**Who needs it**
- Car body shops that spot-weld and move heavy pressings.
- They want a floor-standing, electric six-axis robot arm that also serves the station behind it.

**Work**
- 225 kg at the tool flange, tool included.
- Wrist centre at least 2.3 m from the vertical axis, at any height from 0.5 to 1.8 m.
- Speeds of axes 1 to 6: 100, 90, 90, 150, 120 and 190°/s.
- Ranges: ±180°; −65 to +80°; −180 to +70°, so that the upper arm turns over backwards; ±300°; ±120°; ±300°.
- Returns to a taught point within ±0.2 mm at the flange.

**Size and transport**
- At most 2,000 kg, transport fittings included.
- Base within 1.35 × 0.85 m, connectors included, mating plugs not.
- Folded, at most 2.6 m high; carried on forks of 150 × 50 mm.

**Must fit**
- Tools: ISO 9409-1-160, eleven M12 threads and a pin hole.
- Floor plate: eight M24 holes on an 800 mm circle, 35° and 50° either side of the fore-and-aft line, front and rear. Two take 25 mm fit bolts; a robot put back must stand within 1.5 mm at full reach.
- The separate cabinet feeds 400 V motor power through a size 24 B plug, and signals through 19-pole M23 plugs.
- Air at 6 bar and six tool signals go through to the upper arm.

**Duty and surroundings**
- Three shifts, weld spatter, dust and splashes.
- If power fails, the arm holds its load and keeps its position count. That needs no upkeep within two years.

**Making**
- 1,500 a year.
- Our trade is iron founding and machining. We cannot grind gear flanks, and our lathes take only short work.

**Design reasoning**

## What 225 kg does at arm's length

I put axis 2 at 320 mm ahead of axis 1 and 780 mm above the floor. The hardest corner of the work space, 2.3 m out and 1.8 m up, is then √(1,980² + 1,020²) = 2,227 mm from it. A lower arm of 1,280 mm and a forearm of √(1,142² + 200²) = 1,159 mm give 2,439 mm, so the arm is not quite straight there.

The payload weighs 2,207 N. With the lower arm 80° forward and the forearm level, it hangs 2.60 m from axis 2 and asks for 5.7 kN m. With the arm's own weight I estimate 13.9 kN m.

## Who carries the 13.9 kN m

A drive alone would need 2.8 times the 5 kN m of the reducer I want. A counterweight 0.6 m behind the axis, giving 10.5 kN m, would weigh 10,500 / (9.81 × 0.6) = 1,780 kg and use up most of the mass limit.

Springs do it. A cast drum swings on trunnions between the frame's cheeks, and its rod pulls a pin 130 mm from axis 2. Leaning the arm either way draws the rod out, by up to 121 mm. Three nested springs, 270 N/mm together, pull with 49 kN upright and 81 kN at 80°. There 81 kN × 0.130 m = 10.5 kN m, which leaves about 3.4 for the drive. Between 30° and 40°, where the springs pull less, about 5 is left by estimate. The coils see some 660 MPa at full draw and 720 when solid, against about 740 allowed; a full stroke swings them by 320 MPa, so their fatigue life has to be worked out. Shot-peening isn't in the model yet. The eye's bearing carries 81 kN against a static rating of 140.

## An elbow that turns over

Axis 4 lies 200 mm above axis 3, so with the upper arm turned over it lies 200 mm below and must pass the lower arm. A forked elbow would need a gap wider than the 435 mm gear case and almost half a metre deep. A parallel rod from the shoulder would meet its dead points within the 250° range.

So the lower arm stands aside. Its foot is a fork around the balancer's eye, held by the reducer on the left and a spherical roller bearing on the right; its head holds the elbow from the right only. The price is an offset load, which the elbow reducer's main bearings take. The arm is a hollow ductile-iron casting, with 11 mm walls that thicken towards the fork.

## Motor, ratio and load, axis by axis

Axes 1 to 3 share one motor, 30 N m and 3,100 rpm.

- **Axis 1:** cables must rise through the centre, which rules out a motor there. The motor stands aside and drives 20, 45 and 87 teeth into a hollow 42:1 reducer, 182.7:1 in all. The loaded arm's inertia is about 4,300 kg m² by estimate, so the peak of 11 kN m reaches 100°/s in 4,300 × 1.75 / 11,000 = 0.7 s.
- **Axis 2:** 201:1 makes 6.0 kN m of the motor's torque; the reducer limits it to 5.
- **Axis 3:** the same drive. The payload asks for 2,207 N × 1.36 m = 3.0 kN m, and wrist and tube add about 1.6 by estimate.
- **Axis 4:** 36 N m × 37.1 = 1.3 kN m, against 2,207 N × 0.2 m = 0.44 from the payload with the wrist bent.
- **Axis 5:** 10 N m through 152:1; the reducer limits it to 1.25 kN m. The payload again asks for 0.44.
- **Axis 6:** 8 N m through 101:1, rated at 690 N m, which holds the payload 0.31 m off the axis.

Motors 5 and 6 sit in the wrist. Placed at the elbow, they would need nested shafts through the tube, where the cables run. Their 19 kg cost axis 3 about 0.2 kN m.

## Axis 4 without ground flanks

The forearm tube must stay open for cables, so two spur stages drive it from the side: 90/18 × 104/14. No reducer behind them hides their play. Countershafts are therefore sorted by tooth thickness after hardening, and one is picked for each gear case. The wheel is 42CrMo4, hardened gap by gap so that its body stays round; the other gears are case-hardened 16MnCr5. The aim is 0.06 mm of play at the wheel, about 2 minutes of arc in all, or 0.12 mm at a flange 200 mm off the axis.

The tube runs in two taper roller bearings with centres 341 mm apart. The payload loads the front one with 2,207 × 1,467 / 341 = 9.5 kN. The tube is too long to thread on our lathes, so a screwed end ring clamps the wheel instead of a ring nut.

## Castings first

At 1,500 a year, patterns and cores pay, and our foundry makes hollow bodies that would otherwise take many welds. Twelve kinds of piece are ductile iron and four covers are aluminium. Their bosses have draft, most outer edges are rounded, and the main milled seats carry 3 mm of stock. Pins, sleeves and most rings are turned; plates and brackets are laser-cut from a few thicknesses. Only the fork pockets and the balancer's piston are welded.

Motors, reducers, bearings, seals, connectors and cable clamps are bought. Motors and reducers are ordered to our flanges.

## Cables through five joints

The harness enters at the base's rear, rises through a 106 mm acetal liner in axis 1 and climbs inside the lower arm. A clamp holds it exactly on axis 3, so the elbow mainly twists it. It loops behind the gear case and runs down the tube, where a long free length takes the ±300° of axis 4. A split gland seals the wrist. The tightest loop feeds motor 6: about 27 mm of radius where its resolver pairs need 26, too near to call until the loop is measured.

## When something lets go

Each motor has a brake that closes without power. Axis 2 holds 60 N m × 201 = 12 kN m, far above its load. Six buttons release the brakes by hand. A 17 Ah battery keeps the turn counts.

Past the software limits stand rubber buffers on axes 2, 3 and 5 and a loose ring on axis 4. On axis 1 a 40 × 60 mm steel bar stops the frame 182° from zero. It bends in a full-speed overrun and is then replaced.

## Building and servicing it

1. The axis 1 gearbox goes under the frame, and both go onto the base.
2. The shoulder reducer goes into the left cheek; then the lower arm is lowered between the cheeks and gets its support shaft and motor.
3. The balancer is closed in a press, screwed to the frame and pinned with the arm upright.
4. Upper arm and wrist are built on the bench and screwed on.
5. Harness, boards and covers follow, then oil and the fork pockets.

Motors 1 to 4 come off from outside; motors 5 and 6 lie behind covers. The boards hang on their cover, and the balancer's joints have grease nipples.

## Check against the brief

- **Payload:** not shown, even with the lower arm leaning forward, the forearm level and the load's centre at the flange. Axis 2 then has up to about 5 of its 5 kN m in use and axis 3 about 4.6, both on estimated weights. A load further ahead must be lighter; the buyer has yet to say where its centre lies. With the upper arm folded back under a forward lower arm, or reaching forward over one that leans far back, the springs pull harder than the load needs, by 5 kN m or a little more. So axis 2 needs a stronger reducer, and both axes' moments must be recalculated from the modelled weights.
- **Reach:** met, 2.54 m at the worst height against 2.3.
- **Speeds:** not shown under full load. The motors' top speeds give 102, 93, 93, 162, 122 and 190°/s. Axis 6 has no reserve. Under full load axes 2 and 3 take 25 and 23 N m, but 5 kW at 3,100 rpm make 15; the motor's torque curve must be checked.
- **Ranges:** met; the stops of axes 1 to 5 lie just outside them, and axis 6 has none.
- **Repeatability:** to be tested. There are no encoders at the outputs, and axis 4 has its play. Run-out can raise that to 0.1 mm at the wheel, 0.18 at the flange; the other axes' share is still to be added up.
- **Mass:** met, about 1,780 kg of 2,000 by estimate.
- **Base:** met, 1.20 × 0.77 m within 1.35 × 0.85.
- **Folded height:** met, about 2.3 m of 2.6.
- **Forks:** met; the pockets open 188 × 68 mm for 150 × 50.
- **Tool flange, floor plate and plugs:** met. For an emergency stop I allow 50 kN m of tilting moment, about 32 kN on the worst bolt.
- **Putting back:** met. 0.1 mm of play in two sleeves 590 mm apart gives about 0.5 mm either way at full reach, or 1.1 between two placings; 1.5 is allowed.
- **Air and signals:** carried through; the air flow is to be tested.
- **Power failure:** load holding met by calculation: the brakes hold 12 kN m on axes 2 and 3 against about 5, and at least 1.6 on axes 4 to 6 against 0.7. The battery should last about 33 months; to be tested.
- **Three shifts, weld spatter, dust and splashes:** to be tested, above all the springs and the tight wrist loop. The lives of springs, gears, reducers and bearings need calculating first.

design.py (build123d, millimetres) builds the pieces and their assembly, and ends with product, the parts list, where each made piece names the folder of its shop programs. Its other words: bodies: what moves as one, the first standing still; joins: how the copies of a body hold; joints: a tree, each at 0 in the pose drawn; loops: pins that close a linkage; couples: gears, screws, belts and cables; followers: pushed along until they touch; springs: their two ends; order: each copy with the way it comes from, and how far; show: about six seconds of the product at work; stands: false if it is held, hung or bolted down; mounted: what a wall, door or bench holds; pushed: stays until it is moved on; yearly: how many are made in a year; spec: the ratings, loads, sizes and flows of such a product; drives: what moves each axis; tools: tool points with their payload; harnesses: wires and cables with their ends, holds and runs, cut to length; tolerances: datums, sizes and fits that matter, by piece. Part 1 of 5:

FILE: design.py
"""Each casting has two functions: cast_<piece>() is the piece as the foundry delivers it, and make_<piece>()
takes from it the seats and holes that stand in its table of cuts. The arm reaches toward -x; its left is -y."""

import math
from functools import cache
from typing import NamedTuple

from build123d import *


# ---------------------------------------------------------------- Axes
SHOULDER = (-320, 780)  # x and z of axis 2
LOWER_ARM = 1280
ELBOW_OFFSET = 200
FOREARM = 1142
FLANGE_REACH = 200
POSE = {1: 0, 2: -32, 3: 68, 4: -6, 5: 86, 6: 0}
RANGE = {1: (-180, 180), 2: (-65, 80), 3: (-180, 70), 4: (-300, 300), 5: (-120, 120), 6: (-300, 300)}
SPEED = {1: 100, 2: 90, 3: 90, 4: 150, 5: 120, 6: 190}
PAYLOAD = 225

FLOOR = Location()
ARM = Pos(SHOULDER[0], 0, SHOULDER[1]) * Rot(0, -POSE[2], 0)
ELBOW = ARM * Pos(0, 0, LOWER_ARM) * Rot(0, -POSE[3], 0)
TUBE = ELBOW * Pos(0, 0, ELBOW_OFFSET) * Rot(POSE[4], 0, 0)
WRIST = TUBE * Pos(-FOREARM, 0, 0)
TILT = WRIST * Rot(0, -POSE[5], 0)

STOCK = 3  # machining allowance on castings
PLAY, MILLED_PLAY = 0.06, 0.2  # off the diameter of a turned and of a milled spigot
CLOSE = 0.02  # off the ground spigots of motors and reducers
TIGHT = 0.02  # on a pressed diameter
EDGE_BREAK = 0.5  # on the milled edges that a hand meets
CENTRE = [(0, 0)]
PITCH = {3: 0.5, 4: 0.7, 5: 0.8, 6: 1, 8: 1.25, 10: 1.5, 12: 1.75, 16: 2, 20: 2.5, 32: 1.5, 36: 2}
CLEARANCE = {3: 3.4, 4: 4.5, 5: 5.5, 6: 6.6, 8: 9, 10: 11, 12: 13.5, 16: 17.5}
CUT = Mode.SUBTRACT


# ---------------------------------------------------------------- Sketches and features
# A feature lies along "X", "Y" or "Z"; its sketch is drawn in the other two coordinates, in their order.
def point(axis, spot, height):
    u, v = spot
    return Vector({"X": (height, u, v), "Y": (u, height, v), "Z": (u, v, height)}[axis])


def level(axis, height, spot=(0, 0)):
    plane = {"X": Plane.YZ, "Y": Plane.XZ, "Z": Plane.XY}[axis]
    return Plane(point(axis, spot, height), plane.x_dir, plane.z_dir)


def polar(radius, angle, about=(0, 0)):
    return (about[0] + radius * math.cos(math.radians(angle)), about[1] + radius * math.sin(math.radians(angle)))


def ring(radius, count, start=0, about=(0, 0)):
    return [polar(radius, start + 360 * k / count, about) for k in range(count)]


def shifted(spots, centre):
    return [(centre[0] + u, centre[1] + v) for u, v in spots]


def groups(radius, middles, offsets, about=(0, 0)):
    return [polar(radius, middle + offset, about) for middle in middles for offset in offsets]


def oblong(u0, u1, v0, v1, radius=0):
    return [(u0, v0, radius), (u1, v0, radius), (u1, v1, radius), (u0, v1, radius)]


def square(width, about=(0, 0), radius=0):
    return oblong(about[0] - width / 2, about[0] + width / 2, about[1] - width / 2, about[1] + width / 2, radius)


def dowel_slot(spot):
    """Clocks a piece on a dowel that lies above or below its spigot."""
    return oblong(spot[0] - 4.02, spot[0] + 4.02, spot[1] - 6, spot[1] + 6, 4)


def flipped(corners):
    return [(u, -v, *rest) for u, v, *rest in reversed(corners)]


def neighbours(corners):
    """Each corner, the directions to the corner before and the one after it, and its radius."""
    points = [Vector(*corner[:2]) for corner in corners]
    for k, here in enumerate(points):
        yield here, (points[k - 1] - here).normalized(), (points[(k + 1) % len(points)] - here).normalized(), (*corners[k], 0)[2]


def outline(corners):
    """The face inside corners (u, v) or (u, v, fillet radius)."""
    turns = []
    for here, back, ahead, radius in neighbours(corners):
        half = math.radians(back.get_angle(ahead)) / 2
        run, rise = radius / math.tan(half), radius / math.sin(half) - radius
        turns.append([here + back * run, here + (back + ahead).normalized() * rise, here + ahead * run] if radius else [here])
    sides = []
    for turn, following in zip(turns, turns[1:] + turns[:1]):
        if len(turn) == 3:
            sides.append(Edge.make_three_point_arc(*turn))
        if (following[0] - turn[-1]).length > 1e-6:
            sides.append(Edge.make_line(turn[-1], following[0]))
    return Face(Wire(sides))


def inset(corners, by, radius=None):
    """The corners of a convex outline, moved inward."""
    moved = []
    for here, back, ahead, own in neighbours(corners):
        to = here + (back + ahead).normalized() * (by / math.sin(math.radians(back.get_angle(ahead)) / 2))
        moved.append((to.X, to.Y, max(own - by, 4) if radius is None else radius))
    return moved


def chamfered(profile, size=0.5):
    """An anticlockwise profile (radius, height) with its square outside corners broken."""
    broken = []
    for k, (here, back, ahead, _) in enumerate(neighbours(profile)):
        room = min(math.dist(profile[k][:2], profile[j][:2]) for j in (k - 1, (k + 1) % len(profile)))
        outside = here.X > 0 and ahead.cross(back).Z > 0.999 and room > 0.1
        broken += [(p.X, p.Y) for p in ([here + back * size, here + ahead * size] if outside else [here])]
    return broken


def stepped(outside, inside=(), start=0, chamfer=0.5):
    """The profile of a turned piece from its steps (diameter, height at which the step ends)."""
    def side(steps):
        heights = [start, *(height for _, height in steps)]
        return [(d / 2, z) for (d, high), low in zip(steps, heights) for z in (low, high)]
    return chamfered(side(outside) + side(inside or [(0, outside[-1][1])])[::-1], chamfer)


def seal_land(profile, stock=0):
    """Gives the top end of a stepped profile the lead-in that a DIN 3760 seal needs: 3.5 a side at 30 degrees."""
    top = max(z for _, z in profile)
    k = next(k for k, (_, z) in enumerate(profile) if z == top)
    r = profile[k - 1][0]
    return [*profile[:k - 1], (r, top - 6), (r - 3.5 - stock, top), *profile[k + 1:]]


def prism(axis, sketch, start, end, radii=(0, 0)):
    """An extruded sketch or list of corners; radii: the fillets at its start and its end."""
    way = point(axis, (0, 0), 1 if end > start else -1)
    with BuildPart(mode=Mode.PRIVATE) as feature:
        extrude(level(axis, start) * (outline(sketch) if isinstance(sketch, list) else sketch), abs(end - start), dir=way)
        for radius, side in zip(radii, (0, -1)):
            if radius:
                fillet(feature.faces().sort_by(Axis((0, 0, 0), way))[side].edges(), radius)
    return feature.part


def rounds(axis, profile, spots):
    """A profile of (radius, height) or (radius, height, fillet), revolved at each spot."""
    across, way = point(axis, (1, 0), 0), point(axis, (0, 0), 1)
    body = Solid.revolve(Plane((0, 0, 0), across, across.cross(way)) * outline(profile), 360, Axis((0, 0, 0), way))
    return [Pos(point(axis, spot, 0)) * body for spot in spots]


def pad(axis, sketch, start, end, radii=(0, 0), mode=Mode.ADD):
    add(prism(axis, sketch, start, end, radii), mode=mode)


def turned(axis, profile, spots=CENTRE, mode=Mode.ADD):
    add(rounds(axis, profile, spots), mode=mode)


def rod(axis, d, start, end, spots=CENTRE, mode=Mode.ADD):
    turned(axis, oblong(0, d / 2, start, end), spots, mode)


def boss(axis, d, root, top, spots=CENTRE, edge=3):
    """A cast boss with draft and a rounded edge."""
    turned(axis, [(0, root), (d / 2 + abs(top - root) / 10, root), (d / 2, top, edge), (0, top)], spots)


def blend(radius):
    """Fillets where the last feature meets the body."""
    fillet(edges(Select.NEW), radius)


def lofted(axis, rows, mode=Mode.ADD):
    """Lofts through rows (height, u0, u1, v0, v1, corner radius)."""
    loft([level(axis, height) * outline(oblong(*sizes)) for height, *sizes in rows], mode=mode)


def revolved(profile):
    with BuildPart() as part:
        turned("Z", profile)
    return part.part


def stand(axis, spot, height, way=1, spin=0):
    """The place of a piece whose z points along the axis (way 1) or against it, and whose x lies at spin in the sketch."""
    return Plane(point(axis, spot, height), point(axis, polar(1, spin), 0), point(axis, (0, 0), way)).location


# ---------------------------------------------------------------- Machined features
class Cut(NamedTuple):
    """What a tool takes away along an axis, from start to end."""
    kind: str  # seat (a milled bore or round face), flat (a milled outline), chamfer (of a counterbore, or of a bore that is cut from its other end), edge or mouth (the break round a face or a window), drill, tap or ream
    axis: str
    spots: list  # centres, or the corners of an outline
    d: float
    start: float
    end: float
    inner: float = 0  # the spigot that a seat leaves standing
    lead: float = 0  # lead-in chamfer at the mouth of a bore that fits, the break of a seat's edge, or a hole's countersink
    fit: bool = False  # a bore that fits, and has no chamfer

    @property
    def way(self):
        return 1 if self.end > self.start else -1

    @property
    def pilot(self):
        """Diameter and end of the drilled hole."""
        if self.kind == "tap":
            return round(self.d - PITCH[self.d] + 0.01, 1), self.end + self.way * 3 * PITCH[self.d]
        if self.kind == "ream":
            return self.d - (0.2 if self.d <= 13 else 0.5), self.end
        return self.d, self.end


DRILL_POINT = 0.3  # length of a 118 degree point, in diameters
BREAKS = ("edge", "mouth")


def swept(cut):
    """The solids that a cut's tools sweep."""
    r, mouth = cut.d / 2, cut.start
    if cut.kind == "flat":
        return [prism(cut.axis, cut.spots, mouth, cut.end)]
    rim = [(r + cut.lead, mouth), (r, mouth + cut.way * cut.lead)] if cut.lead else [(r, mouth)]
    if cut.kind == "chamfer":
        return rounds(cut.axis, [(0, mouth), rim[0], (r + cut.lead - abs(cut.end - mouth), cut.end), (0, cut.end)], cut.spots)
    if cut.kind == "seat":
        return rounds(cut.axis, [(cut.inner / 2, mouth), *rim, (r, cut.end), (cut.inner / 2, cut.end)], cut.spots)
    d, end = cut.pilot
    step = [(d / 2, z) for z in dict.fromkeys((cut.end, end)) if d < cut.d]
    return rounds(cut.axis, [(0, mouth), *rim, (r, cut.end), *step, (0, end + cut.way * DRILL_POINT * d)], cut.spots)


def edge_break(axis, corners, face, way, kind="edge"):
    """Breaks an edge of the face at this height; way points into the metal."""
    return Cut(kind, axis, corners, 0, face, face + way * EDGE_BREAK)


def plate_breaks(flat):
    """Breaks both edges of a plate that is too long for the tumbler."""
    return {"top edge": edge_break("Z", flat.corners, flat.thickness, -1), "bottom edge": edge_break("Z", flat.corners, 0, 1)}


def machine(cuts):
    if cuts:
        if solids := [solid for cut in cuts.values() if cut.kind not in BREAKS for solid in swept(cut)]:
            add(solids, mode=CUT)
        for cut in cuts.values():
            if cut.kind in BREAKS:
                border = level(cut.axis, cut.start) * outline(cut.spots).outer_wire()
                at_face = edges().filter_by_position(getattr(Axis, cut.axis), cut.start - 0.01, cut.start + 0.01)
                chamfer([edge for edge in at_face if border.distance_to(edge @ 0.5) < 0.1], EDGE_BREAK)


def machined(blank, cuts):
    with BuildPart() as part:
        add(blank)
        machine(cuts)
    return part.part


# ---------------------------------------------------------------- Static seals
SQUEEZE, THIN_CORD, THICK_CORD, GASKET = 0.2, 2, 3, 1
GASKET_GAP = (1 - SQUEEZE) * GASKET


def ring_groove(bore, cord, z):
    """The groove of an O-ring on a spigot that enters this bore; the ring fills four fifths of it."""
    turned("Z", oblong(bore / 2 - (1 - SQUEEZE) * cord, bore / 2 + 1, z - 0.6 * cord, z + 0.6 * cord), mode=CUT)


def ring_size(bore, cord):
    """The inside diameter of the O-ring that seals this bore; the thick cord comes in half millimetres."""
    return bore - 2 * cord + 0.5 * (cord == THICK_CORD)


def make_o_ring(bore, cord):
    with BuildPart() as part:
        Torus((ring_size(bore, cord) + cord) / 2, cord / 2)
    return part.part


# ---------------------------------------------------------------- Servo motors (bought)
class Motor(NamedTuple):
    """Flange face at z = 0, shaft toward +z, sockets toward +x."""
    width: float
    length: float
    flange: float  # thickness
    spigot: float
    circle: float  # of its four screws
    screw: int
    collar: tuple  # diameter and length of the shaft up to its shoulder
    shaft: tuple  # diameter and length of its keyed end, or of the bore that takes a pinion's shank
    end_screw: int  # 0: the shaft is bored
    socket: float  # behind the flange face
    sockets: tuple = ((-16, 30), (18, 18))  # y and diameter of the power and the resolver socket

    def holes(self, about=(0, 0)):
        return ring(self.circle / 2, 4, 45, about)


MAIN_MOTOR = Motor(175, 245, 18, 114, 200, 12, (40, 53), (28, 28), 10, 220)
ROLL_MOTOR = Motor(160, 345, 16, 80, 184, 10, (40, 46), (22, 38), 0, 310)
BEND_MOTOR = Motor(115, 200, 12, 80, 132, 8, (25, 34), (19, 16), 8, 180, ((-10, 18), (10, 18)))
TURN_MOTOR = Motor(100, 190, 10, 70, 115, 6, (22, 20), (16, 24), 5, 94, BEND_MOTOR.sockets)
SOCKET_HEIGHT, SPIGOT_LENGTH, MOTOR_RING_Z = 2, 5.5, 3
KEYS = {16: (5, 2), 19: (6, 2.5), 28: (8, 3), 100: (28, 6)}  # DIN 6885: width, and height over the shaft
KEY_ROOM = 0.3


def keyed_end(d, start, end):
    """A shaft end with its key toward +x."""
    width, over = KEYS[d]
    turned("Z", [(0, start), (d / 2 - 0.01, start), (d / 2 - 0.01, end - 0.8), (d / 2 - 0.5, end - 0.3), (0, end - 0.3)])
    pad("X", oblong(-width / 2 + 0.01, width / 2 - 0.01, start + 1, end - 1.5, width / 2 - 0.1), d / 2 - 2, d / 2 + over)


def keyway(d, start, end):
    width, over = KEYS[d]
    pad("Z", oblong(0, d / 2 + over + KEY_ROOM, -width / 2, width / 2), start, end, mode=CUT)


def rotor_profile(motor, gap=0.0):
    """Shaft, magnet core, brake disc and resolver inside the motor"""
    w, length, r = motor.width, motor.length, motor.collar[0] / 2 + gap / 10
    profile = [(0, -0.9 * length - gap)]
    for radius, back, front in ((0.18 * w, 0.9, 0.84), (0.33 * w, 0.77, 0.72), (0.29 * w, 0.65, 0.14)):
        low, high = -back * length - gap, -front * length + gap
        profile += [(r, low), (radius + gap, low), (radius + gap, high), (r, high)][len(profile) == 1:]
    return profile + [(r, motor.collar[1]), (0, motor.collar[1])]


def make_motor(motor):
    def octagon(width):
        a, b = width / 2, 0.27 * width
        return [(u, v, width / 25) for u, v in ((a, -b), (a, b), (b, a), (-b, a), (-a, b), (-a, -b), (-b, -a), (b, -a))]
    w, length = motor.width, motor.length
    lid = -0.8 * length
    with BuildPart() as part:
        pad("Z", square(w, radius=w / 9), 0, -motor.flange)
        pad("Z", octagon(w), -motor.flange, -motor.flange - 12, (0, 2))
        pad("Z", octagon(w - 5), -motor.flange, lid - 3)
        pad("Z", octagon(w), lid, -length + 4, (2, w / 30))
        turned("Z", [(0, -length + 5), (0.34 * w, -length + 5), (0.27 * w, -length, 12), (0, -length)])
        rod("Z", 2.1 * motor.screw, -motor.flange, -length, motor.holes(), CUT)
        rod("Z", CLEARANCE[motor.screw], 0, -motor.flange, motor.holes(), CUT)
        turned("Z", stepped([(motor.spigot - CLOSE, SPIGOT_LENGTH)], start=-1))
        ring_groove(motor.spigot, THIN_CORD, MOTOR_RING_Z)
        for y, d in motor.sockets:
            rod("X", d, w / 2 - 6, w / 2 + SOCKET_HEIGHT, [(y, -motor.socket)])
        if motor == MAIN_MOTOR:
            pad("Y", oblong(-36, 36, 12 - length, 60 - length, 4), 6 - w / 2, -2 - w / 2, (0, 1))  # cover of the connections
            boss("Y", 7, -w / 2, -4.5 - w / 2, [(u, v - length) for u in (-28, 28) for v in (20, 52)], 1)
        if motor == ROLL_MOTOR:
            boss("Y", 10, w / 2 - 2, w / 2 + 2.5, [(u, 28 - length) for u in (-28, 28)], 1)  # side screws of the lid
        boss("Z", w / 22, -length + 5, -length + 1.5, groups(0.45 * w, (0, 180), (-62, 62)), 1)  # lid screws
        turned("Z", rotor_profile(motor, gap=0.5), mode=CUT)
    return part.part


def make_rotor(motor):
    end = motor.collar[1] + motor.shaft[1]
    with BuildPart() as part:
        turned("Z", rotor_profile(motor))
        if motor.end_screw:
            keyed_end(motor.shaft[0], motor.collar[1], end)
            rod("Z", motor.end_screw, end, end - 22, mode=CUT)
        else:
            machine({"bore": Cut("seat", "Z", CENTRE, motor.shaft[0], motor.collar[1], motor.collar[1] - motor.shaft[1], lead=0.5)})
    return part.part


# ---------------------------------------------------------------- Cycloidal reducers (bought)
class Reducer(NamedTuple):
    """Output face at z = 0, input side toward +z. The main bearings and the output seal lie between case and carrier, and a cap seals the carrier's bore."""
    ratio: float
    length: float
    carrier: float  # diameters
    body: float
    outside: float
    bore: float
    nose: float  # by which the carrier stands out of the case
    flange: tuple  # from and to
    grooves: tuple  # heights of the O-ring grooves on the case
    case_screw: int
    case_holes: list
    carrier_screw: int
    carrier_holes: list
    oil_ways: list = ()
    dowels: list = ()
    clamped: float = 0  # length under the heads of screws that pass through the carrier; 0: it is tapped


BASE_REDUCER = Reducer(42, 128, 370, 430, 490, 170, 20, (41, 71), (82,), 12, ring(230, 20, 9), 16, ring(150, 16), [(29, 170)])
SHOULDER_REDUCER = Reducer(201, 120, 248, 284, 325, 60, 11, (36, 61), (25, 72), 12, ring(152.5, 16), 16, groups(95, (60, 180, 300), (-27, -9, 9, 27)), clamped=100)
ELBOW_REDUCER = SHOULDER_REDUCER._replace(carrier_screw=12, clamped=0, carrier_holes=groups(108, (0, 120, 240), (-18, -6, 6, 18)) + groups(86, (0, 120, 240), (-15, 0, 15)))
BEND_REDUCER = Reducer(81, 68, 142, 166, 200, 36, 7, (44, 58), (33,), 8, ring(91.5, 12, 15), 10, groups(58, (0, 180), (-38, -19, 0, 19, 38)), clamped=56)
TURN_REDUCER = Reducer(101, 68, 136, 160, 196, 36, 6, (20, 32), (43,), 6, ring(89, 16, 11.25), 8, ring(60, 12, 15), dowels=[(0, 60)])
CARRIER_RING_Z = 2.3
SLEEVE_BORE, SLEEVE_D, SLEEVE_RECESS = 118, 130, 190
CENTRE_GEAR_SEAT, CENTRE_GEAR_HOLES = 150, ring(92, 6)


def race(reducer, gap):
    """The step on which the case runs in the carrier."""
    r, low, high = reducer.carrier / 2 + gap, 0.3 * reducer.length + gap, 0.75 * reducer.length - gap
    return [(r, low), (r - 3, low), (r - 3, high), (r, high)]


def make_reducer_case(reducer):
    body, inside, (low, high) = (reducer.body - CLOSE) / 2, reducer.carrier / 2 + 0.05, reducer.flange
    with BuildPart() as part:
        turned("Z", chamfered([(inside, reducer.nose), (body, reducer.nose), (body, low), (reducer.outside / 2, low), (reducer.outside / 2, high),
                               (body, high), (body, reducer.length), (inside, reducer.length), *race(reducer, 0.05)[::-1]]))
        rod("Z", CLEARANCE[reducer.case_screw], low, high, reducer.case_holes, CUT)
        for z in reducer.grooves:
            ring_groove(reducer.body, THICK_CORD, z)
    return part.part


def make_reducer_carrier(reducer):
    r, bore, d = (reducer.carrier - PLAY) / 2, reducer.bore / 2, reducer.carrier_screw
    with BuildPart() as part:
        turned("Z", chamfered([(bore, 0), (r, 0), *race(reducer, -PLAY / 2), (r, reducer.length), (bore, reducer.length)]))
        turned("Z", oblong(bore - 1, bore + 4, 10, 20), mode=CUT)
        for spots, depth in ((reducer.oil_ways, reducer.length), (reducer.dowels, 12)):
            if spots:
                rod("Z", 8, 0, depth, spots, CUT)
        if reducer.clamped:
            rod("Z", CLEARANCE[d], 0, reducer.length, reducer.carrier_holes, CUT)
            rod("Z", 1.7 * d, reducer.clamped, reducer.length, reducer.carrier_holes, CUT)
            ring_groove(reducer.carrier, THIN_CORD, CARRIER_RING_Z)
        else:
            rod("Z", d, 0, 2.2 * d, reducer.carrier_holes, CUT)
    return part.part


def input_steps(reducer, top):
    """The input shaft, with the collar on which it runs in the carrier."""
    return [(reducer.bore + 7, 19.9), (reducer.bore - 0.1, top)]


def make_input_gear(reducer, motor, face):
    """The reducer's input gear, which takes the keyed shaft of a motor whose flange lies at face."""
    top = face - motor.collar[1] - 0.5
    with BuildPart() as part:
        turned("Z", stepped(input_steps(reducer, top), start=10.1))
        rod("Z", motor.shaft[0], top - motor.shaft[1] - 1, top, mode=CUT)
        keyway(motor.shaft[0], top - motor.shaft[1] - 1, top)
    return part.part


def make_hollow_input():
    with BuildPart() as part:
        steps = [*input_steps(BASE_REDUCER, BASE_REDUCER.length + 2), (210, CENTRE_GEAR_SEAT), (CENTRE_GEAR.bore - PLAY, CENTRE_GEAR_SEAT + 8)]
        turned("Z", stepped(steps, [(SLEEVE_D + 8, CENTRE_GEAR_SEAT + 8)], start=10.1))
        rod("Z", 8, CENTRE_GEAR_SEAT - 18, CENTRE_GEAR_SEAT, CENTRE_GEAR_HOLES, CUT)
    return part.part


def make_bend_input():
    shoulder = BEND_GEARS_Y - TILT_SIDE
    with BuildPart() as part:
        turned("Z", stepped(input_steps(BEND_REDUCER, shoulder), start=10.1))
        keyed_end(BEND_WHEEL.bore, shoulder, shoulder + BEND_WHEEL.width)
        rod("Z", 8, shoulder + BEND_WHEEL.width - 22, shoulder + BEND_WHEEL.width, mode=CUT)
    return part.part


# ---------------------------------------------------------------- Spur gears
class Gear(NamedTuple):
    """Teeth from z = 0 to width, one of them on +x."""
    module: float
    teeth: int
    width: float
    bore: float
    shift: float = 0
    angle: float = 20  # pressure angle
    thinned: float = 0.1  # off each tooth, for backlash

    @property
    def radius(self):
        return self.module * self.teeth / 2

    @property
    def outside(self):
        return self.module * (self.teeth + 2 + 2 * self.shift)


SWING_PINION, SWING_IDLER, CENTRE_GEAR = Gear(3, 20, 28, 28), Gear(3, 45, 28, 42), Gear(3, 87, 28, 156)
# No reducer follows the gears of axis 4. The roll wheel is induction-hardened gap by gap, so its body stays cold and round, and its bore is then ground true to the pitch line.
# Countershafts are sorted after hardening into classes 0.02 apart in tooth thickness. The class is picked from the measured centre distance and wheel, before anything is fitted:
# 0.06 of backlash, which run-out moves between 0.02 and 0.1. With the first stage that leaves the forearm 2 minutes of arc on average.
# The last mesh sees 910 MPa at the rated torque and 1420 at the peak; the wheel's flanks bear 1150 without end, and 1800 for short.
ROLL_PINION, COUNTER_WHEEL = Gear(2, 18, 26, 0, 0.4, 20, 0.04), Gear(2, 90, 24, 28, -0.4, 20, 0.04)
COUNTER_PINION, ROLL_WHEEL = Gear(2.5, 14, 68, 0, 0.2, 25, 0.03), Gear(2.5, 104, 64, 100, -0.2, 25, 0.03)
# The roll pinion is solid. Its shank is pressed into the motor's shaft, and holds 190 N m at the loosest fit against a peak of 86.
PINION_NECK, PINION_START = 4, -40
PINION_STEPS = [(ROLL_MOTOR.shaft[0] + 2 * TIGHT, -PINION_NECK), (30, 0), (ROLL_PINION.outside, ROLL_PINION.width)]
BEND_PINION, BEND_IDLER, BEND_WHEEL = Gear(2, 25, 16, 19), Gear(2, 77, 16, 42), Gear(2, 47, 16, 19)
IDLER_BEARING = (20, 42, 12)  # 6004
COUNTER_BEARING, COUNTER_CUP = (25, 52, 19.25), 16  # 32205
SUPPORT_WASHER = (COUNTER_BEARING[0], 35, 2)  # hardened; one backs each cone, against the counter wheel and against the pinion's end
SUPPORT_WASHERS_Z = (-COUNTER_WHEEL.width - SUPPORT_WASHER[2], COUNTER_PINION.width)
COUNTER_BEARINGS_Z = (SUPPORT_WASHERS_Z[0] - COUNTER_BEARING[2], SUPPORT_WASHERS_Z[1] + SUPPORT_WASHER[2])
IDLER_COLLAR, IDLER_SHOULDER = 12, 4
IDLER_END, SWING_IDLER_END = (IDLER_COLLAR + bearings * IDLER_BEARING[2] for bearings in (1, 2))
IDLER_PIN, SWING_IDLER_PIN = (stepped([(16 - PLAY / 2, 0), *foot, (26, IDLER_COLLAR), (20 + TIGHT / 2, end - 0.3)], [(8.5, end - 0.3)], start=-7)
                              for foot, end in (([], IDLER_END), ([(42, 6)], SWING_IDLER_END)))
COUNTER_STEPS = [(25 + TIGHT / 2, 0.5 - COUNTER_WHEEL.width), (COUNTER_WHEEL.bore + 3 * TIGHT, 0), (COUNTER_PINION.outside, COUNTER_PINION.width), (25 + TIGHT / 2, 88)]
COUNTER_START, COUNTER_SEATS = -44, (0, 1, 3)  # the steps that are ground
COUNTER_KEY, COUNTER_KEY_FLOOR, COUNTER_KEY_Z = (8, 7, 20), 10, -22
COUNTERSHAFT_CUTS = {"keyway": Cut("flat", "X", oblong(-4, 4, COUNTER_KEY_Z, COUNTER_KEY_Z + COUNTER_KEY[2], 4), 0, 15, COUNTER_KEY_FLOOR)}
CENTRE_GEAR_CUTS = {"screw holes": Cut("drill", "Z", CENTRE_GEAR_HOLES, 9, 17, -1)}
COUNTER_WHEEL_CUTS = {"lightening holes": Cut("seat", "Z", ring(52, 6, 30), 34, COUNTER_WHEEL.width, -0.5)}


def gear_blank(gear):
    bearing_seat = [(38, IDLER_SHOULDER), (gear.bore - TIGHT / 2, gear.width)]  # a light press, with retaining compound
    bores = {SWING_IDLER: bearing_seat, BEND_IDLER: bearing_seat, CENTRE_GEAR: [(gear.bore, 17), (224, gear.width)]}
    return stepped([(gear.outside, gear.width)], bores.get(gear, [(gear.bore, gear.width)]))


def tooth_gaps(gear):
    """Cuts the involute gaps."""
    alpha = math.radians(gear.angle)
    base, root, tip = gear.radius * math.cos(alpha), gear.outside / 2 - 2.25 * gear.module, gear.outside / 2 + 0.1
    thickness = gear.module * (math.pi / 2 + 2 * gear.shift * math.tan(alpha)) - gear.thinned

    def flank(r, side):
        roll = math.acos(min(base / r, 1))
        half = math.degrees(thickness / (2 * gear.radius) + math.tan(alpha) - alpha - math.tan(roll) + roll)
        return polar(r, half if side > 0 else 360 / gear.teeth - half)

    foot = max(base, root)
    arcs = [(0, 0.1, 0.3), (0.3, 0.62, 1)] if gear.teeth < 20 else [(0, 0.45, 1)]  # in shares of the flank's height
    with BuildSketch(mode=Mode.PRIVATE) as gap:
        with BuildLine():
            for side in (1, -1):
                for shares in arcs:
                    ThreePointArc([flank(foot + share * (tip - foot), side) for share in shares])
                if foot > root:
                    Line(flank(root, side), flank(foot, side))
            Line(flank(root, 1), flank(root, -1))
            Polyline(flank(tip, 1), polar(tip + 1, 180 / gear.teeth), flank(tip, -1))
        make_face()
    cutter = Solid.extrude(gap.face(), (0, 0, gear.width))
    add([Rot(0, 0, 360 * k / gear.teeth) * cutter for k in range(gear.teeth)], mode=CUT)


def spur_gear(gear, cuts=None):
    with BuildPart() as part:
        turned("Z", gear_blank(gear))
        if gear.bore in KEYS:
            keyway(gear.bore, 0, gear.width)
        machine(cuts)
        tooth_gaps(gear)
    return part.part


def make_centre_gear():
    return spur_gear(CENTRE_GEAR, CENTRE_GEAR_CUTS)


def make_swing_idler():
    return spur_gear(SWING_IDLER)


def make_swing_pinion():
    return spur_gear(SWING_PINION)


def make_roll_pinion():
    with BuildPart() as part:
        turned("Z", stepped(PINION_STEPS, start=PINION_START))
        tooth_gaps(ROLL_PINION)
    return part.part


def make_counter_wheel():
    return spur_gear(COUNTER_WHEEL, COUNTER_WHEEL_CUTS)


def make_bend_pinion():
    return spur_gear(BEND_PINION)


def make_bend_idler():
    return spur_gear(BEND_IDLER)


def make_bend_wheel():
    return spur_gear(BEND_WHEEL)


def make_countershaft():
    with BuildPart() as part:
        turned("Z", stepped(COUNTER_STEPS, start=COUNTER_START))
        machine(COUNTERSHAFT_CUTS)
        tooth_gaps(COUNTER_PINION)
    return part.part


def make_idler_pin():
    return revolved(IDLER_PIN)


def make_swing_idler_pin():
    return revolved(SWING_IDLER_PIN)


def meshed(gear, at, mate, mate_at, mate_spin):
    """The spin at which a gear's teeth lie in the gaps of its mate."""
    toward = math.degrees(math.atan2(at[1] - mate_at[1], at[0] - mate_at[0]))
    return toward + 180 + (180 + (toward - mate_spin) * mate.teeth) % 360 / gear.teeth


# ---------------------------------------------------------------- Standard parts
CAP_HEADS = {3: (5.5, 2.5), 4: (7, 3), 5: (8.5, 4), 6: (10, 5), 8: (13, 6), 10: (16, 8), 12: (18, 10), 16: (24, 14)}  # head and key
BUTTON_HEADS = {3: (5.7, 2), 4: (7.6, 2.5), 6: (10.5, 4), 8: (14, 5), 10: (17.5, 6)}
BUFFER, WRIST_BUFFER = (36, 25, 12, 8), (30, 5, 6, 6)  # diameter, height, length and thread of the stud
PLUG_THREAD, NIPPLE_THREAD = 10, 8


def hexagon(across):
    return ring(across / math.sqrt(3), 6)


@cache
def make_screw(standard, d, length):
    shank = [(0, -length), (d / 2 - 0.5, -length), (d / 2, 0.5 - length), (d / 2, 0)]
    with BuildPart() as part:
        if standard == "ISO4017":
            turned("Z", [*shank, (0, 0)])
            pad("Z", hexagon(1.5 * d), 0, 0.625 * d)
        elif standard == "ISO7380":
            head, key = BUTTON_HEADS[d]
            turned("Z", [*shank, (head / 2, 0), (head / 2, 0.15 * d), (0.36 * head, 0.42 * d), (0.24 * head, 0.55 * d), (0, 0.55 * d)])
            pad("Z", hexagon(key), 0.2 * d, d, mode=CUT)
        else:
            head, key = CAP_HEADS[d]
            turned("Z", [*shank, (head / 2, 0), (head / 2, 0.9 * d), (0.44 * head, d), (0, d)])
            pad("Z", hexagon(key), 0.45 * d, d, mode=CUT)
    return part.part


def make_washer(bore, outside, thickness):
    return revolved(oblong(bore / 2, outside / 2, 0, thickness))


def make_inner_ring(bore, outside, width):
    return revolved(stepped([(bore + 0.32 * (outside - bore), width)], [(bore, width)], chamfer=0.3))


def make_outer_ring(bore, outside, width):
    return revolved(stepped([(outside, width)], [(bore + 0.32 * (outside - bore) + 0.1, width)], chamfer=0.3))


def make_spherical_ring(bore, outside, width, outer=False):
    """A ring of a spherical roller bearing. The inner one is drawn with its rollers, which lie in the hollow race of the outer."""
    with BuildPart() as part:
        turned("Z", stepped([(outside, width)], [(bore, width)], chamfer=0.3))
        with Locations((0, 0, width / 2)):
            Sphere(0.42 * outside + 0.05 * outer, mode=CUT if outer else Mode.INTERSECT)
    return part.part


def make_lip_seal(shaft, outside, width):
    """Its open side, toward +z, faces the oil."""
    r, rim = shaft / 2, outside / 2
    return revolved([(r + 2, 0), (rim, 0), (rim, width), (rim - 3, width), (rim - 3, 3), (r + 4, 3), (r + 4, width - 2), (r, width - 2), (r, width - 5)])


def make_key(width, height, length):
    with BuildPart() as part:
        pad("X", oblong(-width / 2, width / 2, 0.05, length - 0.05, width / 2 - 0.01), 0, height)
    return part.part


def make_dowel():
    return revolved(stepped([(8, 24)], chamfer=0.8))


def make_oil_plug():
    with BuildPart() as part:
        turned("Z", stepped([(12, 0), (19, 4)], start=-PLUG_THREAD))
        pad("Z", hexagon(6), -2, 4, mode=CUT)
    return part.part


def make_grease_nipple():
    with BuildPart() as part:
        turned("Z", stepped([(8, 0), (4.8, 6.5), (6.5, 10)], start=-NIPPLE_THREAD))
        pad("Z", hexagon(10), 0, 3)
    return part.part


def make_buffer(d, height, stud, thread):
    return revolved([(0, -stud), (thread / 2, -stud), (thread / 2, 0), (d / 2, 0), (d / 2 - 2, height, 4), (0, height)])


class Clamp(NamedTuple):
    """A two-piece block clamp on z = 0; the bundle runs along x."""
    bore: float
    height: float
    span: float  # between its two M6 screws

    def holes(self, about, along):
        return [polar(self.span / 2, along + side, about) for side in (90, -90)]


TRUNK_CLAMP, ARM_CLAMP, SMALL_CLAMP, THIN_CLAMP = Clamp(34, 48, 50), Clamp(30, 48, 50), Clamp(18, 30, 33), Clamp(11, 20, 26)


def make_clamp(clamp):
    with BuildPart() as part:
        pad("Z", oblong(-12, 12, -clamp.span / 2 - 9, clamp.span / 2 + 9, 5), 0, clamp.height, (0, 2))
        rod("X", clamp.bore, -12, 12, [(0, clamp.height / 2)], CUT)
        rod("Z", CLEARANCE[6], 0, clamp.height, clamp.holes((0, 0), 0), CUT)
    return part.part


class Angle(NamedTuple):
    """A bracket with one square bend along y: the foot lies on z = 0 toward +x, the leg stands on x = 0."""
    thickness: float
    width: tuple  # of the bend, from and to
    foot: list  # corners (x, y) beyond the bend, from the low y round to the high
    leg: list  # corners (y, z) likewise
    foot_holes: list  # (centre, diameter)
    leg_holes: list
    lips: tuple = ()  # (corner of the leg, height): the edge from there to the next corner is bent over toward +x

    @property
    def radius(self):
        return 1.5 * self.thickness


def make_angle(angle):
    t, radius, (low, high) = angle.thickness, angle.radius, angle.width
    flat = radius + t
    with BuildPart() as part:
        pad("Y", [(0, 0, flat), (flat, 0), (flat, t), (t, t, radius), (t, flat), (0, flat)], low, high)
        pad("Z", [(flat, low), *angle.foot, (flat, high)], 0, t)
        pad("X", [(low, flat), *angle.leg, (high, flat)], 0, t)
        for k, height in angle.lips:
            start, end = (point("X", corner, 0) for corner in angle.leg[k:k + 2])
            section = outline([(0, 0), (0, -flat, flat), (height, -flat), (height, -radius), (t, -radius, radius), (t, 0)])
            extrude(Plane(start, (1, 0, 0), end - start) * section, (end - start).length, dir=(end - start).normalized())
        for axis, holes in (("Z", angle.foot_holes), ("X", angle.leg_holes)):
            for spot, d in holes:
                rod(axis, d, 0, t, [spot], CUT)
    return part.part


class Plate(NamedTuple):
    """A flat piece on z = 0."""
    corners: list
    thickness: float
    holes: list = ()  # (centres, diameter)
    windows: list = ()


def plate(corners, thickness, holes=(), windows=()):
    with BuildPart() as part:
        pad("Z", corners, 0, thickness)
        for spots, d in holes:
            rod("Z", d, 0, thickness, spots, CUT)
        for window in windows:
            pad("Z", window, 0, thickness, mode=CUT)
    return part.part


# ---------------------------------------------------------------- Base
BASE_RADIUS, BASE_HALF, BASE_REAR, BASE_HEEL = 435, 380, 716, 642
DECK, BOX_TOP, NECK_TOP, BOLT_FLOOR = 108, 212, 200, 70
BASE_WALL, FOOT_UNDERSIDE = 24, BOLT_FLOOR - 38
CARRIER_Z, NECK_ROOF = 194, 158
SHEET = 3.04
FLOOR_BOLTS, BOLT_HOLE = groups(400, (0, 180), (-50, -35, 35, 50)), 30
JACKING_HOLES = groups(400, (0, 180), (-42.5, 42.5))
FRONT_RECESS = [(-480, -245), (-312, -178, 30), (-222, -272, 120), (-138, -322, 30), (-90, -430), (-480, -430)]
REAR_RECESS = [(112, -430), (142, -338, 25), (232, -258, 100), (286, -172, 30), (368, -186, 25), (368, -430)]
FRONT_FOOT = [(-500, -215), (-305, -150, 40), (-118, -305, 40), (-60, -440), (-500, -440)]
REAR_FOOT = [(85, -440), (120, -325, 40), (275, -148, 40), (392, -165, 30), (392, -440)]
LIFTING_EYE = (356, 166)
HATCH = (440, 634, 366)  # the cover's front, rear and half width
HATCH_SCREWS = [(x, y) for x in (HATCH[0] + 11, HATCH[1] - 11) for y in (-352, 0, 352)]
BASE_COVER = Plate(oblong(HATCH[0], HATCH[1], -HATCH[2], HATCH[2], 8), SHEET, [(HATCH_SCREWS, 7)])
PANEL_X, PANEL_Z, PANEL_SHEET = 652, 112, 4.76
PANEL_SCREWS = [(y, z) for y in (-305, 0, 305) for z in (-58, 58)]
GAUGE_RIM, GAUGE_Y = 116, -348
GAUGE_SCREWS = [(x, GAUGE_Y) for x in (-78, 78)]
MARK_POST, STOP_PAD, STOP_PAD_Z = (232, -112), (392, 0), 214
# The stop of axis 1: a bar of tough steel stands in a waisted socket of the base. A lug on the gearbox housing tips it against either wall, 182 degrees from zero either way.
# In an overrun it bends over the socket's mouth, at 12.8 kN m or more, and is then replaced. The loaded arm's 6.5 kJ bend it by 29 degrees; the lug would pass at 40
LEVER_BAR, LEVER_ENDS, LEVER_TILT = (40, 60), (-58, 220), 25  # along x and y; from the pivot
LEVER_X, LEVER_Z, STOP_POST_X, STOP_PIN = 312, 80, 345, (20, 52)
STOP_LEVER_CUTS = {"pivot": Cut("drill", "X", CENTRE, STOP_PIN[0] + 1, LEVER_BAR[0] / 2, -LEVER_BAR[0] / 2 - 1, lead=0.5)}  # the walls take the blow, not the pin
STOP_PIN_CUTS = {"puller thread": Cut("tap", "Z", CENTRE, 8, STOP_PIN[1], STOP_PIN[1] - 14)}
SOCKET_BLOCK, SOCKET_FOOT, SOCKET_WIDTH = (268, 365, -88, 88), 30, LEVER_BAR[0] + 1.6
SOCKET_WAIST = LEVER_BAR[1] / 2 / math.cos(math.radians(LEVER_TILT))
LEVER_SOCKET = [(side * (SOCKET_WAIST + abs(rise) * math.tan(math.radians(LEVER_TILT))), LEVER_Z + side * rise, radius) for side in (1, -1) for rise, radius in ((-60, 0), (0, 20), (60, 0))]
OIL_WAY, OIL_WAY_Z, DRAIN_Y, OIL_WAY_RING = BASE_REDUCER.oil_ways[0], 176, 226, 14  # from under the reducer's discs to the drain plug
DRAIN = (OIL_WAY[0], OIL_WAY_Z)
SLEEVED_BOLTS, WASHER_SEAT = (FLOOR_BOLTS[0], FLOOR_BOLTS[6]), BOLT_FLOOR - 3
# Two guide sleeves run down to the sole. Each takes the 25 k6 shank of a DIN 609 M24 x 130 fit bolt, which goes on into a reamed bore of the foundation's plate.
GUIDE_SEAT, GUIDE_BORE, GUIDE_FOOT = 35, 25.1, 0.5
GUIDE_SLEEVE = stepped([(GUIDE_SEAT + 2 * TIGHT, WASHER_SEAT), (45, BOLT_FLOOR)], [(GUIDE_BORE, BOLT_FLOOR)], start=GUIDE_FOOT, chamfer=0.8)
FRONT_PAD, FRONT_HOLES = oblong(-352, -278, -45, 40, 14), [(-340, 0), (-322, 8), (-284, -70)]
DRAIN_HOLE, DATUM_HOLE = (288, -106), (0, 40)
TRUNK_X, TRUNK_Z, SIGNAL_Y = 478, 34, 105  # the rib that carries the cable clamps
POWER_Y, USER_Y, AIR_Y = -115, -5, -250  # on the connector plate
BASE_EARTHS, EARTH_SPOT, EARTH_LUG = [(TRUNK_X, 22), (TRUNK_X, -30)], 18, 1  # each lug lies on a bare spot face
BOTTOM_Z, BOTTOM_SCREWS = 10, [(-40, -250), (-40, 250), (TRUNK_X, -58), (TRUNK_X, 58)]  # the plate under the cables
BOTTOM_PLATE = Plate([(-90, -266, 12), (-10, -266, 12), (494, -146, 12), (494, 146, 12), (-10, 266, 12), (-90, 266, 12)], SHEET, [(BOTTOM_SCREWS, 7)])
BASE_CUTS = {
    "sole": Cut("flat", "Z", oblong(-520, 480, -460, 460), 0, -STOCK, 0),
    "screw seats": Cut("seat", "Z", CENTRE, 340, NECK_ROOF - STOCK, NECK_ROOF),
    "neck": Cut("seat", "Z", CENTRE, 450, NECK_TOP + STOCK, NECK_TOP),
    "carrier recess": Cut("seat", "Z", CENTRE, BASE_REDUCER.carrier, NECK_TOP, CARRIER_Z, lead=1),
    "sleeve recess": Cut("seat", "Z", CENTRE, SLEEVE_RECESS, CARRIER_Z, CARRIER_Z - 6),
    "washer seats": Cut("seat", "Z", FLOOR_BOLTS, 50, BOLT_FLOOR, WASHER_SEAT, lead=EDGE_BREAK),
    "edges of the bolt holes": Cut("chamfer", "Z", [bolt for bolt in FLOOR_BOLTS if bolt not in SLEEVED_BOLTS], BOLT_HOLE, WASHER_SEAT, WASHER_SEAT - 4, lead=EDGE_BREAK),
    "guide sleeve bores": Cut("seat", "Z", SLEEVED_BOLTS, GUIDE_SEAT, 0, BOLT_FLOOR, fit=True),
    "guide sleeve lead-ins": Cut("chamfer", "Z", SLEEVED_BOLTS, GUIDE_SEAT, WASHER_SEAT, WASHER_SEAT - 5, lead=1),
    "oil way seal": Cut("seat", "Z", [OIL_WAY], OIL_WAY_RING, CARRIER_Z, CARRIER_Z - (1 - SQUEEZE) * THIN_CORD),
    "oil way": Cut("drill", "Z", [OIL_WAY], 8, CARRIER_Z, OIL_WAY_Z),
    "drain plug": Cut("tap", "Y", [DRAIN], 12, DRAIN_Y, DRAIN_Y - 14),
    "drain": Cut("drill", "Y", [DRAIN], 9, DRAIN_Y, OIL_WAY[1] - 5),
    "front holes": Cut("tap", "Z", FRONT_HOLES, 8, DECK + 10, DECK - 6, lead=EDGE_BREAK),
    "jacking holes, from below": Cut("drill", "Z", JACKING_HOLES, 14, FOOT_UNDERSIDE, FOOT_UNDERSIDE + 4, lead=1 + EDGE_BREAK),
    "jacking holes": Cut("tap", "Z", JACKING_HOLES, 16, BOLT_FLOOR, FOOT_UNDERSIDE - 6, lead=EDGE_BREAK),
    "carrier screws": Cut("drill", "Z", BASE_REDUCER.carrier_holes, CLEARANCE[16], CARRIER_Z, NECK_ROOF - STOCK),
    "hatch screws": Cut("tap", "Z", HATCH_SCREWS, 6, BOX_TOP, BOX_TOP - 12),
    "panel screws": Cut("tap", "X", [(y, PANEL_Z + z) for y, z in PANEL_SCREWS], 6, PANEL_X, PANEL_X - 12),
    "gauge lid screws": Cut("tap", "Z", GAUGE_SCREWS, 6, GAUGE_RIM, GAUGE_RIM - 12),
    "mark post screw": Cut("tap", "Z", [(MARK_POST[0], MARK_POST[1] - 34)], 8, GAUGE_RIM + 8, GAUGE_RIM - 10),
    "stop pin": Cut("ream", "X", [(0, LEVER_Z)], STOP_PIN[0], SOCKET_BLOCK[1], LEVER_X + LEVER_BAR[0] / 2),
    "pad screw": Cut("tap", "Z", [STOP_PAD], 8, STOP_PAD_Z, STOP_PAD_Z - 14),
    "trunk clamp screws": Cut("tap", "Z", ARM_CLAMP.holes((TRUNK_X, POWER_Y), 0), 6, TRUNK_Z, TRUNK_Z - 15),
    "signal clamp screws": Cut("tap", "Z", THIN_CLAMP.holes((TRUNK_X, SIGNAL_Y), 0), 6, TRUNK_Z, TRUNK_Z - 15),
    "earth spots": Cut("seat", "Z", BASE_EARTHS, EARTH_SPOT, TRUNK_Z, TRUNK_Z - 2),
    "earth screws": Cut("tap", "Z", BASE_EARTHS, 6, TRUNK_Z - 2, TRUNK_Z - 15),
    "bottom plate screws": Cut("tap", "Z", BOTTOM_SCREWS, 6, BOTTOM_Z, BOTTOM_Z + 12),
    "datum hole": Cut("drill", "Y", [DATUM_HOLE], 14, -BASE_HALF, -BASE_HALF + 12),
    "earth holes": Cut("tap", "Y", [(18, 58), (0, 14), (592, 66)], 8, -BASE_HALF, -BASE_HALF + 12, lead=EDGE_BREAK),
}

@cache
def cast_base():
    with BuildSketch() as plan:
        Circle(BASE_RADIUS)
        Rectangle(BASE_REAR + 20, 2 * BASE_HALF, align=(Align.MIN, Align.CENTER))
        Rectangle(4 * BASE_REAR, 2 * BASE_HALF, mode=Mode.INTERSECT)
        fillet(plan.vertices().group_by(Axis.X)[0], 150)
    with BuildSketch() as hollow:
        offset(plan.sketch, -BASE_WALL)
        add(outline(oblong(440, 800, -400, 400)), mode=CUT)
        with Locations(*FLOOR_BOLTS):
            Circle(27, mode=CUT)
    with BuildSketch() as deep:
        add(hollow.sketch)
        for foot in (FRONT_FOOT, REAR_FOOT):
            add([outline(foot), outline(flipped(foot))], mode=CUT)
    with BuildPart() as part:
        pad("Y", [(-460, -STOCK), (800, -STOCK), (800, BOX_TOP), (418, BOX_TOP, 30), (362, DECK, 40), (-460, DECK)], -400, 400)
        pad("Z", plan.sketch, -STOCK, BOX_TOP, mode=Mode.INTERSECT)
        fillet([e for e in part.edges() if e.bounding_box().min.Z > DECK - 1 and (abs(e.center().Y) > 200 or e.center().X < -300)], 12)
        pad("Y", [(385, -10), (400, 8), (BASE_HEEL, 8, 10), (BASE_REAR + 3, BOX_TOP + 1, 8), (600, BOX_TOP + 1), (600, 250), (820, 250), (820, -10)], -400, 400, mode=CUT)
        turned("Z", [(0, DECK - 2), (335, DECK - 2), (222, DECK + 12, 30), (212, NECK_TOP + STOCK), (0, NECK_TOP + STOCK)])
        for recess in (FRONT_RECESS, REAR_RECESS):
            for corners in (recess, flipped(recess)):
                pad("Z", corners, BOLT_FLOOR, BOX_TOP, (10, 0), CUT)
        for side in (-1, 1):
            pad("Y", [(312, 50), (312, 206, 42), (385, 206, 42), (440, 165), (440, 50)], side * (BASE_HALF - 36), side * BASE_HALF, (7, 7))
            pad("Z", oblong(-96, 96, side * GAUGE_Y - 31, side * GAUGE_Y + 31, 14), 60, GAUGE_RIM, (0, 4))
        pad("Z", oblong(STOP_POST_X, 430, -84, 84, 14), DECK - 10, STOP_PAD_Z, (0, 6))
        pad("Z", FRONT_PAD, DECK - 5, DECK + 10, (0, 3))
        boss("Z", 28, DECK - 5, DECK + 10, FRONT_HOLES[2:])
        boss("Y", 28, 200, DRAIN_Y, [DRAIN])
        pad("Z", oblong(MARK_POST[0] - 22, MARK_POST[0] + 22, MARK_POST[1] - 54, MARK_POST[1] + 20, 12), DECK - 5, GAUGE_RIM + 8, (0, 3))
        blend(4)
        boss("Z", 50, DECK - 5, DECK + 14, [DRAIN_HOLE])
        # The underside is cored
        pad("Z", hollow.sketch, -10, FOOT_UNDERSIDE, mode=CUT)
        pad("Z", deep.sketch, -10, DECK - BASE_WALL, mode=CUT)
        turned("Z", [(0, 0), (230, 0), (230, DECK - BASE_WALL - 1), (186, DECK, 20), (182, NECK_ROOF + 2, 6), (168, NECK_ROOF + 2), (163, NECK_ROOF - STOCK),
                     (85, NECK_ROOF - STOCK), (SLEEVE_BORE / 2 + 2, NECK_ROOF + 18, 12), (SLEEVE_BORE / 2 + 2, CARRIER_Z + STOCK), (182, CARRIER_Z + STOCK), (182, 220), (0, 220)], mode=CUT)
        pad("Y", [(415, -10), (615, -10), (PANEL_X - 20, 40), (PANEL_X - 20, BOX_TOP - 20, 10), (440, BOX_TOP - 20, 10), (415, 140, 20)], BASE_WALL - BASE_HALF, BASE_HALF - BASE_WALL, mode=CUT)
        pad("Z", oblong(HATCH[0] + 22, HATCH[1] - 22, -338, 338, 20), 150, 250, mode=CUT)
        pad("X", oblong(-335, 335, PANEL_Z - 74, PANEL_Z + 74, 14), PANEL_X, 760, mode=CUT)
        pad("X", oblong(-290, 290, PANEL_Z - 46, PANEL_Z + 46, 14), 600, 760, mode=CUT)
        pad("Y", oblong(TRUNK_X - 16, TRUNK_X + 16, BOTTOM_Z, TRUNK_Z, 3), -BASE_HALF + 10, BASE_HALF - 10)
        boss("Z", 24, DECK - BASE_WALL + 4, BOTTOM_Z, BOTTOM_SCREWS[:2])
        for side in (-1, 1):
            pad("Z", oblong(-62, 62, side * GAUGE_Y - 19, side * GAUGE_Y + 19, 8), GAUGE_RIM - 18, GAUGE_RIM + 5, (4, 0), CUT)
            rod("Y", 38, side * (BASE_HALF - 60), side * 400, [LIFTING_EYE], CUT)
        pad("Z", oblong(*SOCKET_BLOCK, 14), SOCKET_FOOT, DECK + 12, (6, 4))
        pad("X", LEVER_SOCKET, LEVER_X - SOCKET_WIDTH / 2, LEVER_X + SOCKET_WIDTH / 2, mode=CUT)
        rod("Z", 28, 60, 140, [DRAIN_HOLE], CUT)  # for an optional hose
        rod("Z", BOLT_HOLE, -10, BOLT_FLOOR + 5, FLOOR_BOLTS, CUT)
        pad("Z", oblong(SOCKET_BLOCK[1], 460, -62, 62, 10), 60, STOP_PAD_Z - 28, (0, 8), CUT)
    return part.part


def make_base():
    return machined(cast_base(), BASE_CUTS)


def make_stop_lever():
    with BuildPart() as part:
        pad("Z", oblong(-LEVER_BAR[0] / 2, LEVER_BAR[0] / 2, -LEVER_BAR[1] / 2, LEVER_BAR[1] / 2), *LEVER_ENDS)
        machine(STOP_LEVER_CUTS)
    return part.part


def stop_pin_blank():
    return stepped([(STOP_PIN[0] + 1.5 * TIGHT, STOP_PIN[1])], chamfer=1)


def make_stop_pin():
    return machined(revolved(stop_pin_blank()), STOP_PIN_CUTS)


def make_guide_sleeve():
    return revolved(GUIDE_SLEEVE)


def make_drain_plug():
    with BuildPart() as part:
        turned("Z", stepped([(12, 0)], start=-PLUG_THREAD))
        pad("Z", hexagon(6), -5, 0, mode=CUT)
    return part.part


def make_blanking_plug():
    return revolved(stepped([(28.16, 0), (32, 2)], [(24, 0), (0, 2)], start=-10))


def make_datum_cap():
    return revolved(stepped([(14.16, 0), (22, 5)], [(10, 0), (0, 5)], start=-9))


def make_bottom_plate():
    return plate(*BOTTOM_PLATE)


def make_base_cover():
    return machined(plate(*BASE_COVER), plate_breaks(BASE_COVER))


POWER_HOLES = [(u, v) for u in (-65, 65) for v in (-16, 16)]  # size 24 B bulkhead housing
SOCKET_THREAD, FITTING_THREAD, SOCKET_TAIL, FITTING_TAIL, HOOD_LENGTH = 25, 16, 14, 20, 105
CONNECTOR_PLATE = Plate(oblong(-320, 320, -69, 69, 10), PANEL_SHEET, [(PANEL_SCREWS, 7), ([(SIGNAL_Y, 0), (USER_Y, 0)], SOCKET_THREAD + 0.4), ([(AIR_Y, 0)], FITTING_THREAD + 0.4)],
                        [oblong(POWER_Y - 56, POWER_Y + 56, -18, 18, 3)])
CONNECTOR_PLATE_CUTS = {"socket screws": Cut("tap", "Z", shifted(POWER_HOLES, (POWER_Y, 0)), 4, PANEL_SHEET, -3), **plate_breaks(CONNECTOR_PLATE)}


def make_connector_plate():
    return machined(plate(*CONNECTOR_PLATE), CONNECTOR_PLATE_CUTS)


def make_power_socket():
    with BuildPart() as part:
        pad("Z", oblong(-70, 70, -21.5, 21.5, 4), 0, 4)
        pad("Z", oblong(-60, 60, -21, 21, 5), 4, 29)
        pad("Z", oblong(-55, 55, -17, 17, 3), -14, 0)
        pad("Z", oblong(-55, 55, -17, 17, 3), 16, 29, mode=CUT)
        rod("Z", CLEARANCE[4], 0, 4, POWER_HOLES, CUT)
    return part.part


def make_round_socket():
    return revolved(stepped([(SOCKET_THREAD, 0), (33, 4), (23, 22)], [(0, 8), (19, 22)], start=-SOCKET_TAIL))


def make_socket_hood():
    with BuildPart() as part:
        pad("Z", square(44, radius=10), 0, HOOD_LENGTH - 25, (1, 6))
        pad("Z", hexagon(27), HOOD_LENGTH - 25, HOOD_LENGTH - 14)
        boss("Z", 22, HOOD_LENGTH - 14, HOOD_LENGTH)
        rod("Z", SOCKET_THREAD, 0, SOCKET_TAIL, mode=CUT)
    return part.part


def make_air_fitting(length):
    with BuildPart() as part:
        turned("Z", stepped([(FITTING_THREAD, 0), (18, length - 24), (22, length)], [(6, length)], start=-FITTING_TAIL))
        pad("Z", hexagon(24), 0, 10)
        rod("Z", 6, 0, 10, mode=CUT)
    return part.part


def make_lock_nut(thread):
    return plate(hexagon(thread + 6), 5, [(CENTRE, thread)])


SWITCH_BRACKET = Angle(4.76, (-48, 48), [(42, -48, 6), (42, 48, 6)], [(-49, 26), (-56, 108), (-58, 128, 20), (-108, 153), (-12, 185), (-18, 138, 20)],
                       [((28, y), 7) for y in (-28, 28)], [], ((0, 24), (3, 28)))
SWITCH_BRACKET_Y = GAUGE_Y - 26
SWITCH_SCREWS = [(x, SWITCH_BRACKET_Y + 28) for x in (-28, 28)]
GAUGE_LID = 6.35
GAUGE_PLATE = Plate(oblong(-120, 120, GAUGE_Y - 36, GAUGE_Y + 36, 16), GAUGE_LID, [(GAUGE_SCREWS, 7)])
GAUGE_LID_CUTS = {"bracket screws": Cut("tap", "Z", SWITCH_SCREWS, 6, GAUGE_LID, -3)}


def make_gauge_lid():
    return machined(plate(*GAUGE_PLATE), GAUGE_LID_CUTS)


def make_switch_bracket():
    return make_angle(SWITCH_BRACKET)


MARK_BRACKET = Angle(6.35, (-16, 16), [(48, -16, 8), (48, 16, 8)], [(-12, 96, 3), (12, 96, 3)], [((34, 0), 9)], [])


def make_mark_post():
    return make_angle(MARK_BRACKET)


def make_stop_pad():
    with BuildPart() as part:
        pad("Z", square(58, radius=12), 0, 10, (0, 3))
        rod("Z", CLEARANCE[8], 0, 10, mode=CUT)
        rod("Z", 17, 4, 10, mode=CUT)
    return part.part


# ---------------------------------------------------------------- Axis 1
FRAME_Z, FRAME_TOP, SWING_GEARS_Z = 380, 425, 344
SWING_IDLER_AT = (0, -CENTRE_GEAR.radius - SWING_IDLER.radius)
MOTOR_1 = (0, SWING_IDLER_AT[1] - SWING_IDLER.radius - SWING_PINION.radius)
GEARBOX_RADIUS, RIB_RADIUS, SKIRT_Z, RIB_HOLE_Z, RIBS = 262, 274, 228, 282, 24
CASE_Z = CARRIER_Z + BASE_REDUCER.flange[1]
PINION_LOBE = [(-135, -215), (-48, MOTOR_1[1] - 61, 45), (48, MOTOR_1[1] - 61, 45), (135, -215)]
LOBE_SCREWS, LOBE_SEAT = [(-78, -272), (-52, -318), (0, -345), (52, -318), (78, -272)], FRAME_Z - 50
# Under the frame's cheeks, where no screw can go in from above, the reducer's screws run on through the housing into the frame
THROUGH_SCREWS = [BASE_REDUCER.case_holes[k] for k in (0, 2, 3, 4, 5, 6, 10, 11, 12, 13, 16, 17)]
FRAME_DOWEL, LUG_HALF, LUG_RADIUS = (0, 250), 25, 338
FRAME_SCREWS = groups(240, (0,), (-27, -18, -9, 0, 27, 36)) + groups(240, (180,), (-45, -36, -27, -18, -9, 0))
SLEEVE_TOP = FRAME_TOP + 6
SLEEVE_STEP = CARRIER_Z - (1 - SQUEEZE) * THICK_CORD  # an O-ring lies on it, under the carrier
CABLE_SLEEVE = seal_land(stepped([(SLEEVE_RECESS - 0.4, SLEEVE_STEP), (SLEEVE_RECESS - 8, CARRIER_Z), (SLEEVE_D, SLEEVE_TOP)], [(SLEEVE_BORE, SLEEVE_TOP)], start=CARRIER_Z - 6, chamfer=0.8))
LINER_BORE = 106
SLEEVE_LINER = [(LINER_BORE / 2, CARRIER_Z - 2, 5), (SLEEVE_BORE / 2 + 0.04, CARRIER_Z - 2, 0.8), (SLEEVE_BORE / 2 + 0.04, SLEEVE_TOP), (SLEEVE_D / 2, SLEEVE_TOP),
                (SLEEVE_D / 2, SLEEVE_TOP + 8, 2), (LINER_BORE / 2, SLEEVE_TOP + 8, 9)]  # the cables slide on it
SLEEVE_SEAL = (SLEEVE_D, 160, 12)
GEARBOX_CUTS = {
    "tooling holes": Cut("drill", "Z", ring(270, 4, 45), 6.6, FRAME_Z + STOCK, FRAME_Z - 20),
    "top face": Cut("flat", "Z", square(900), 0, FRAME_Z + STOCK, FRAME_Z),
    "frame register": Cut("seat", "Z", CENTRE, 436, FRAME_Z, FRAME_Z - 8, lead=1),
    "flange seat": Cut("seat", "Z", CENTRE, 496, SKIRT_Z - 1, CASE_Z),
    "case register": Cut("seat", "Z", CENTRE, BASE_REDUCER.body, CASE_Z, CASE_Z + 24, lead=1),
    "case screws": Cut("tap", "Z", [spot for spot in BASE_REDUCER.case_holes if spot not in THROUGH_SCREWS], 12, CASE_Z, CASE_Z + 24),
    "through screws, from below": Cut("drill", "Z", THROUGH_SCREWS, CLEARANCE[12], CASE_Z, CASE_Z + 60),
    "through screws, from above": Cut("drill", "Z", THROUGH_SCREWS, CLEARANCE[12], FRAME_Z, CASE_Z + 55),
    "lobe screw seats": Cut("seat", "Z", LOBE_SCREWS, 15, SWING_GEARS_Z - 22, LOBE_SEAT),
    "lobe screws": Cut("drill", "Z", LOBE_SCREWS, CLEARANCE[8], FRAME_Z, LOBE_SEAT - 1),
    "dowel": Cut("ream", "Z", [FRAME_DOWEL], 8, FRAME_Z, FRAME_Z - 12),
    "plug seat": Cut("seat", "Z", [MOTOR_1], 24, SWING_GEARS_Z - 28, SWING_GEARS_Z - 25),
    "frame screws": Cut("tap", "Z", FRAME_SCREWS, 16, FRAME_Z, FRAME_Z - 32),
    "lobe plug": Cut("tap", "Z", [MOTOR_1], 12, SWING_GEARS_Z - 25, SWING_GEARS_Z - 8),
}
RIB_ANGLES = [360 * (k + 0.5) / RIBS for k in range(RIBS)]
RIB_HOLE = Cut("tap", "X", [(0, RIB_HOLE_Z)], 12, RIB_RADIUS, RIB_RADIUS - 20, lead=EDGE_BREAK)  # for optional stop blocks
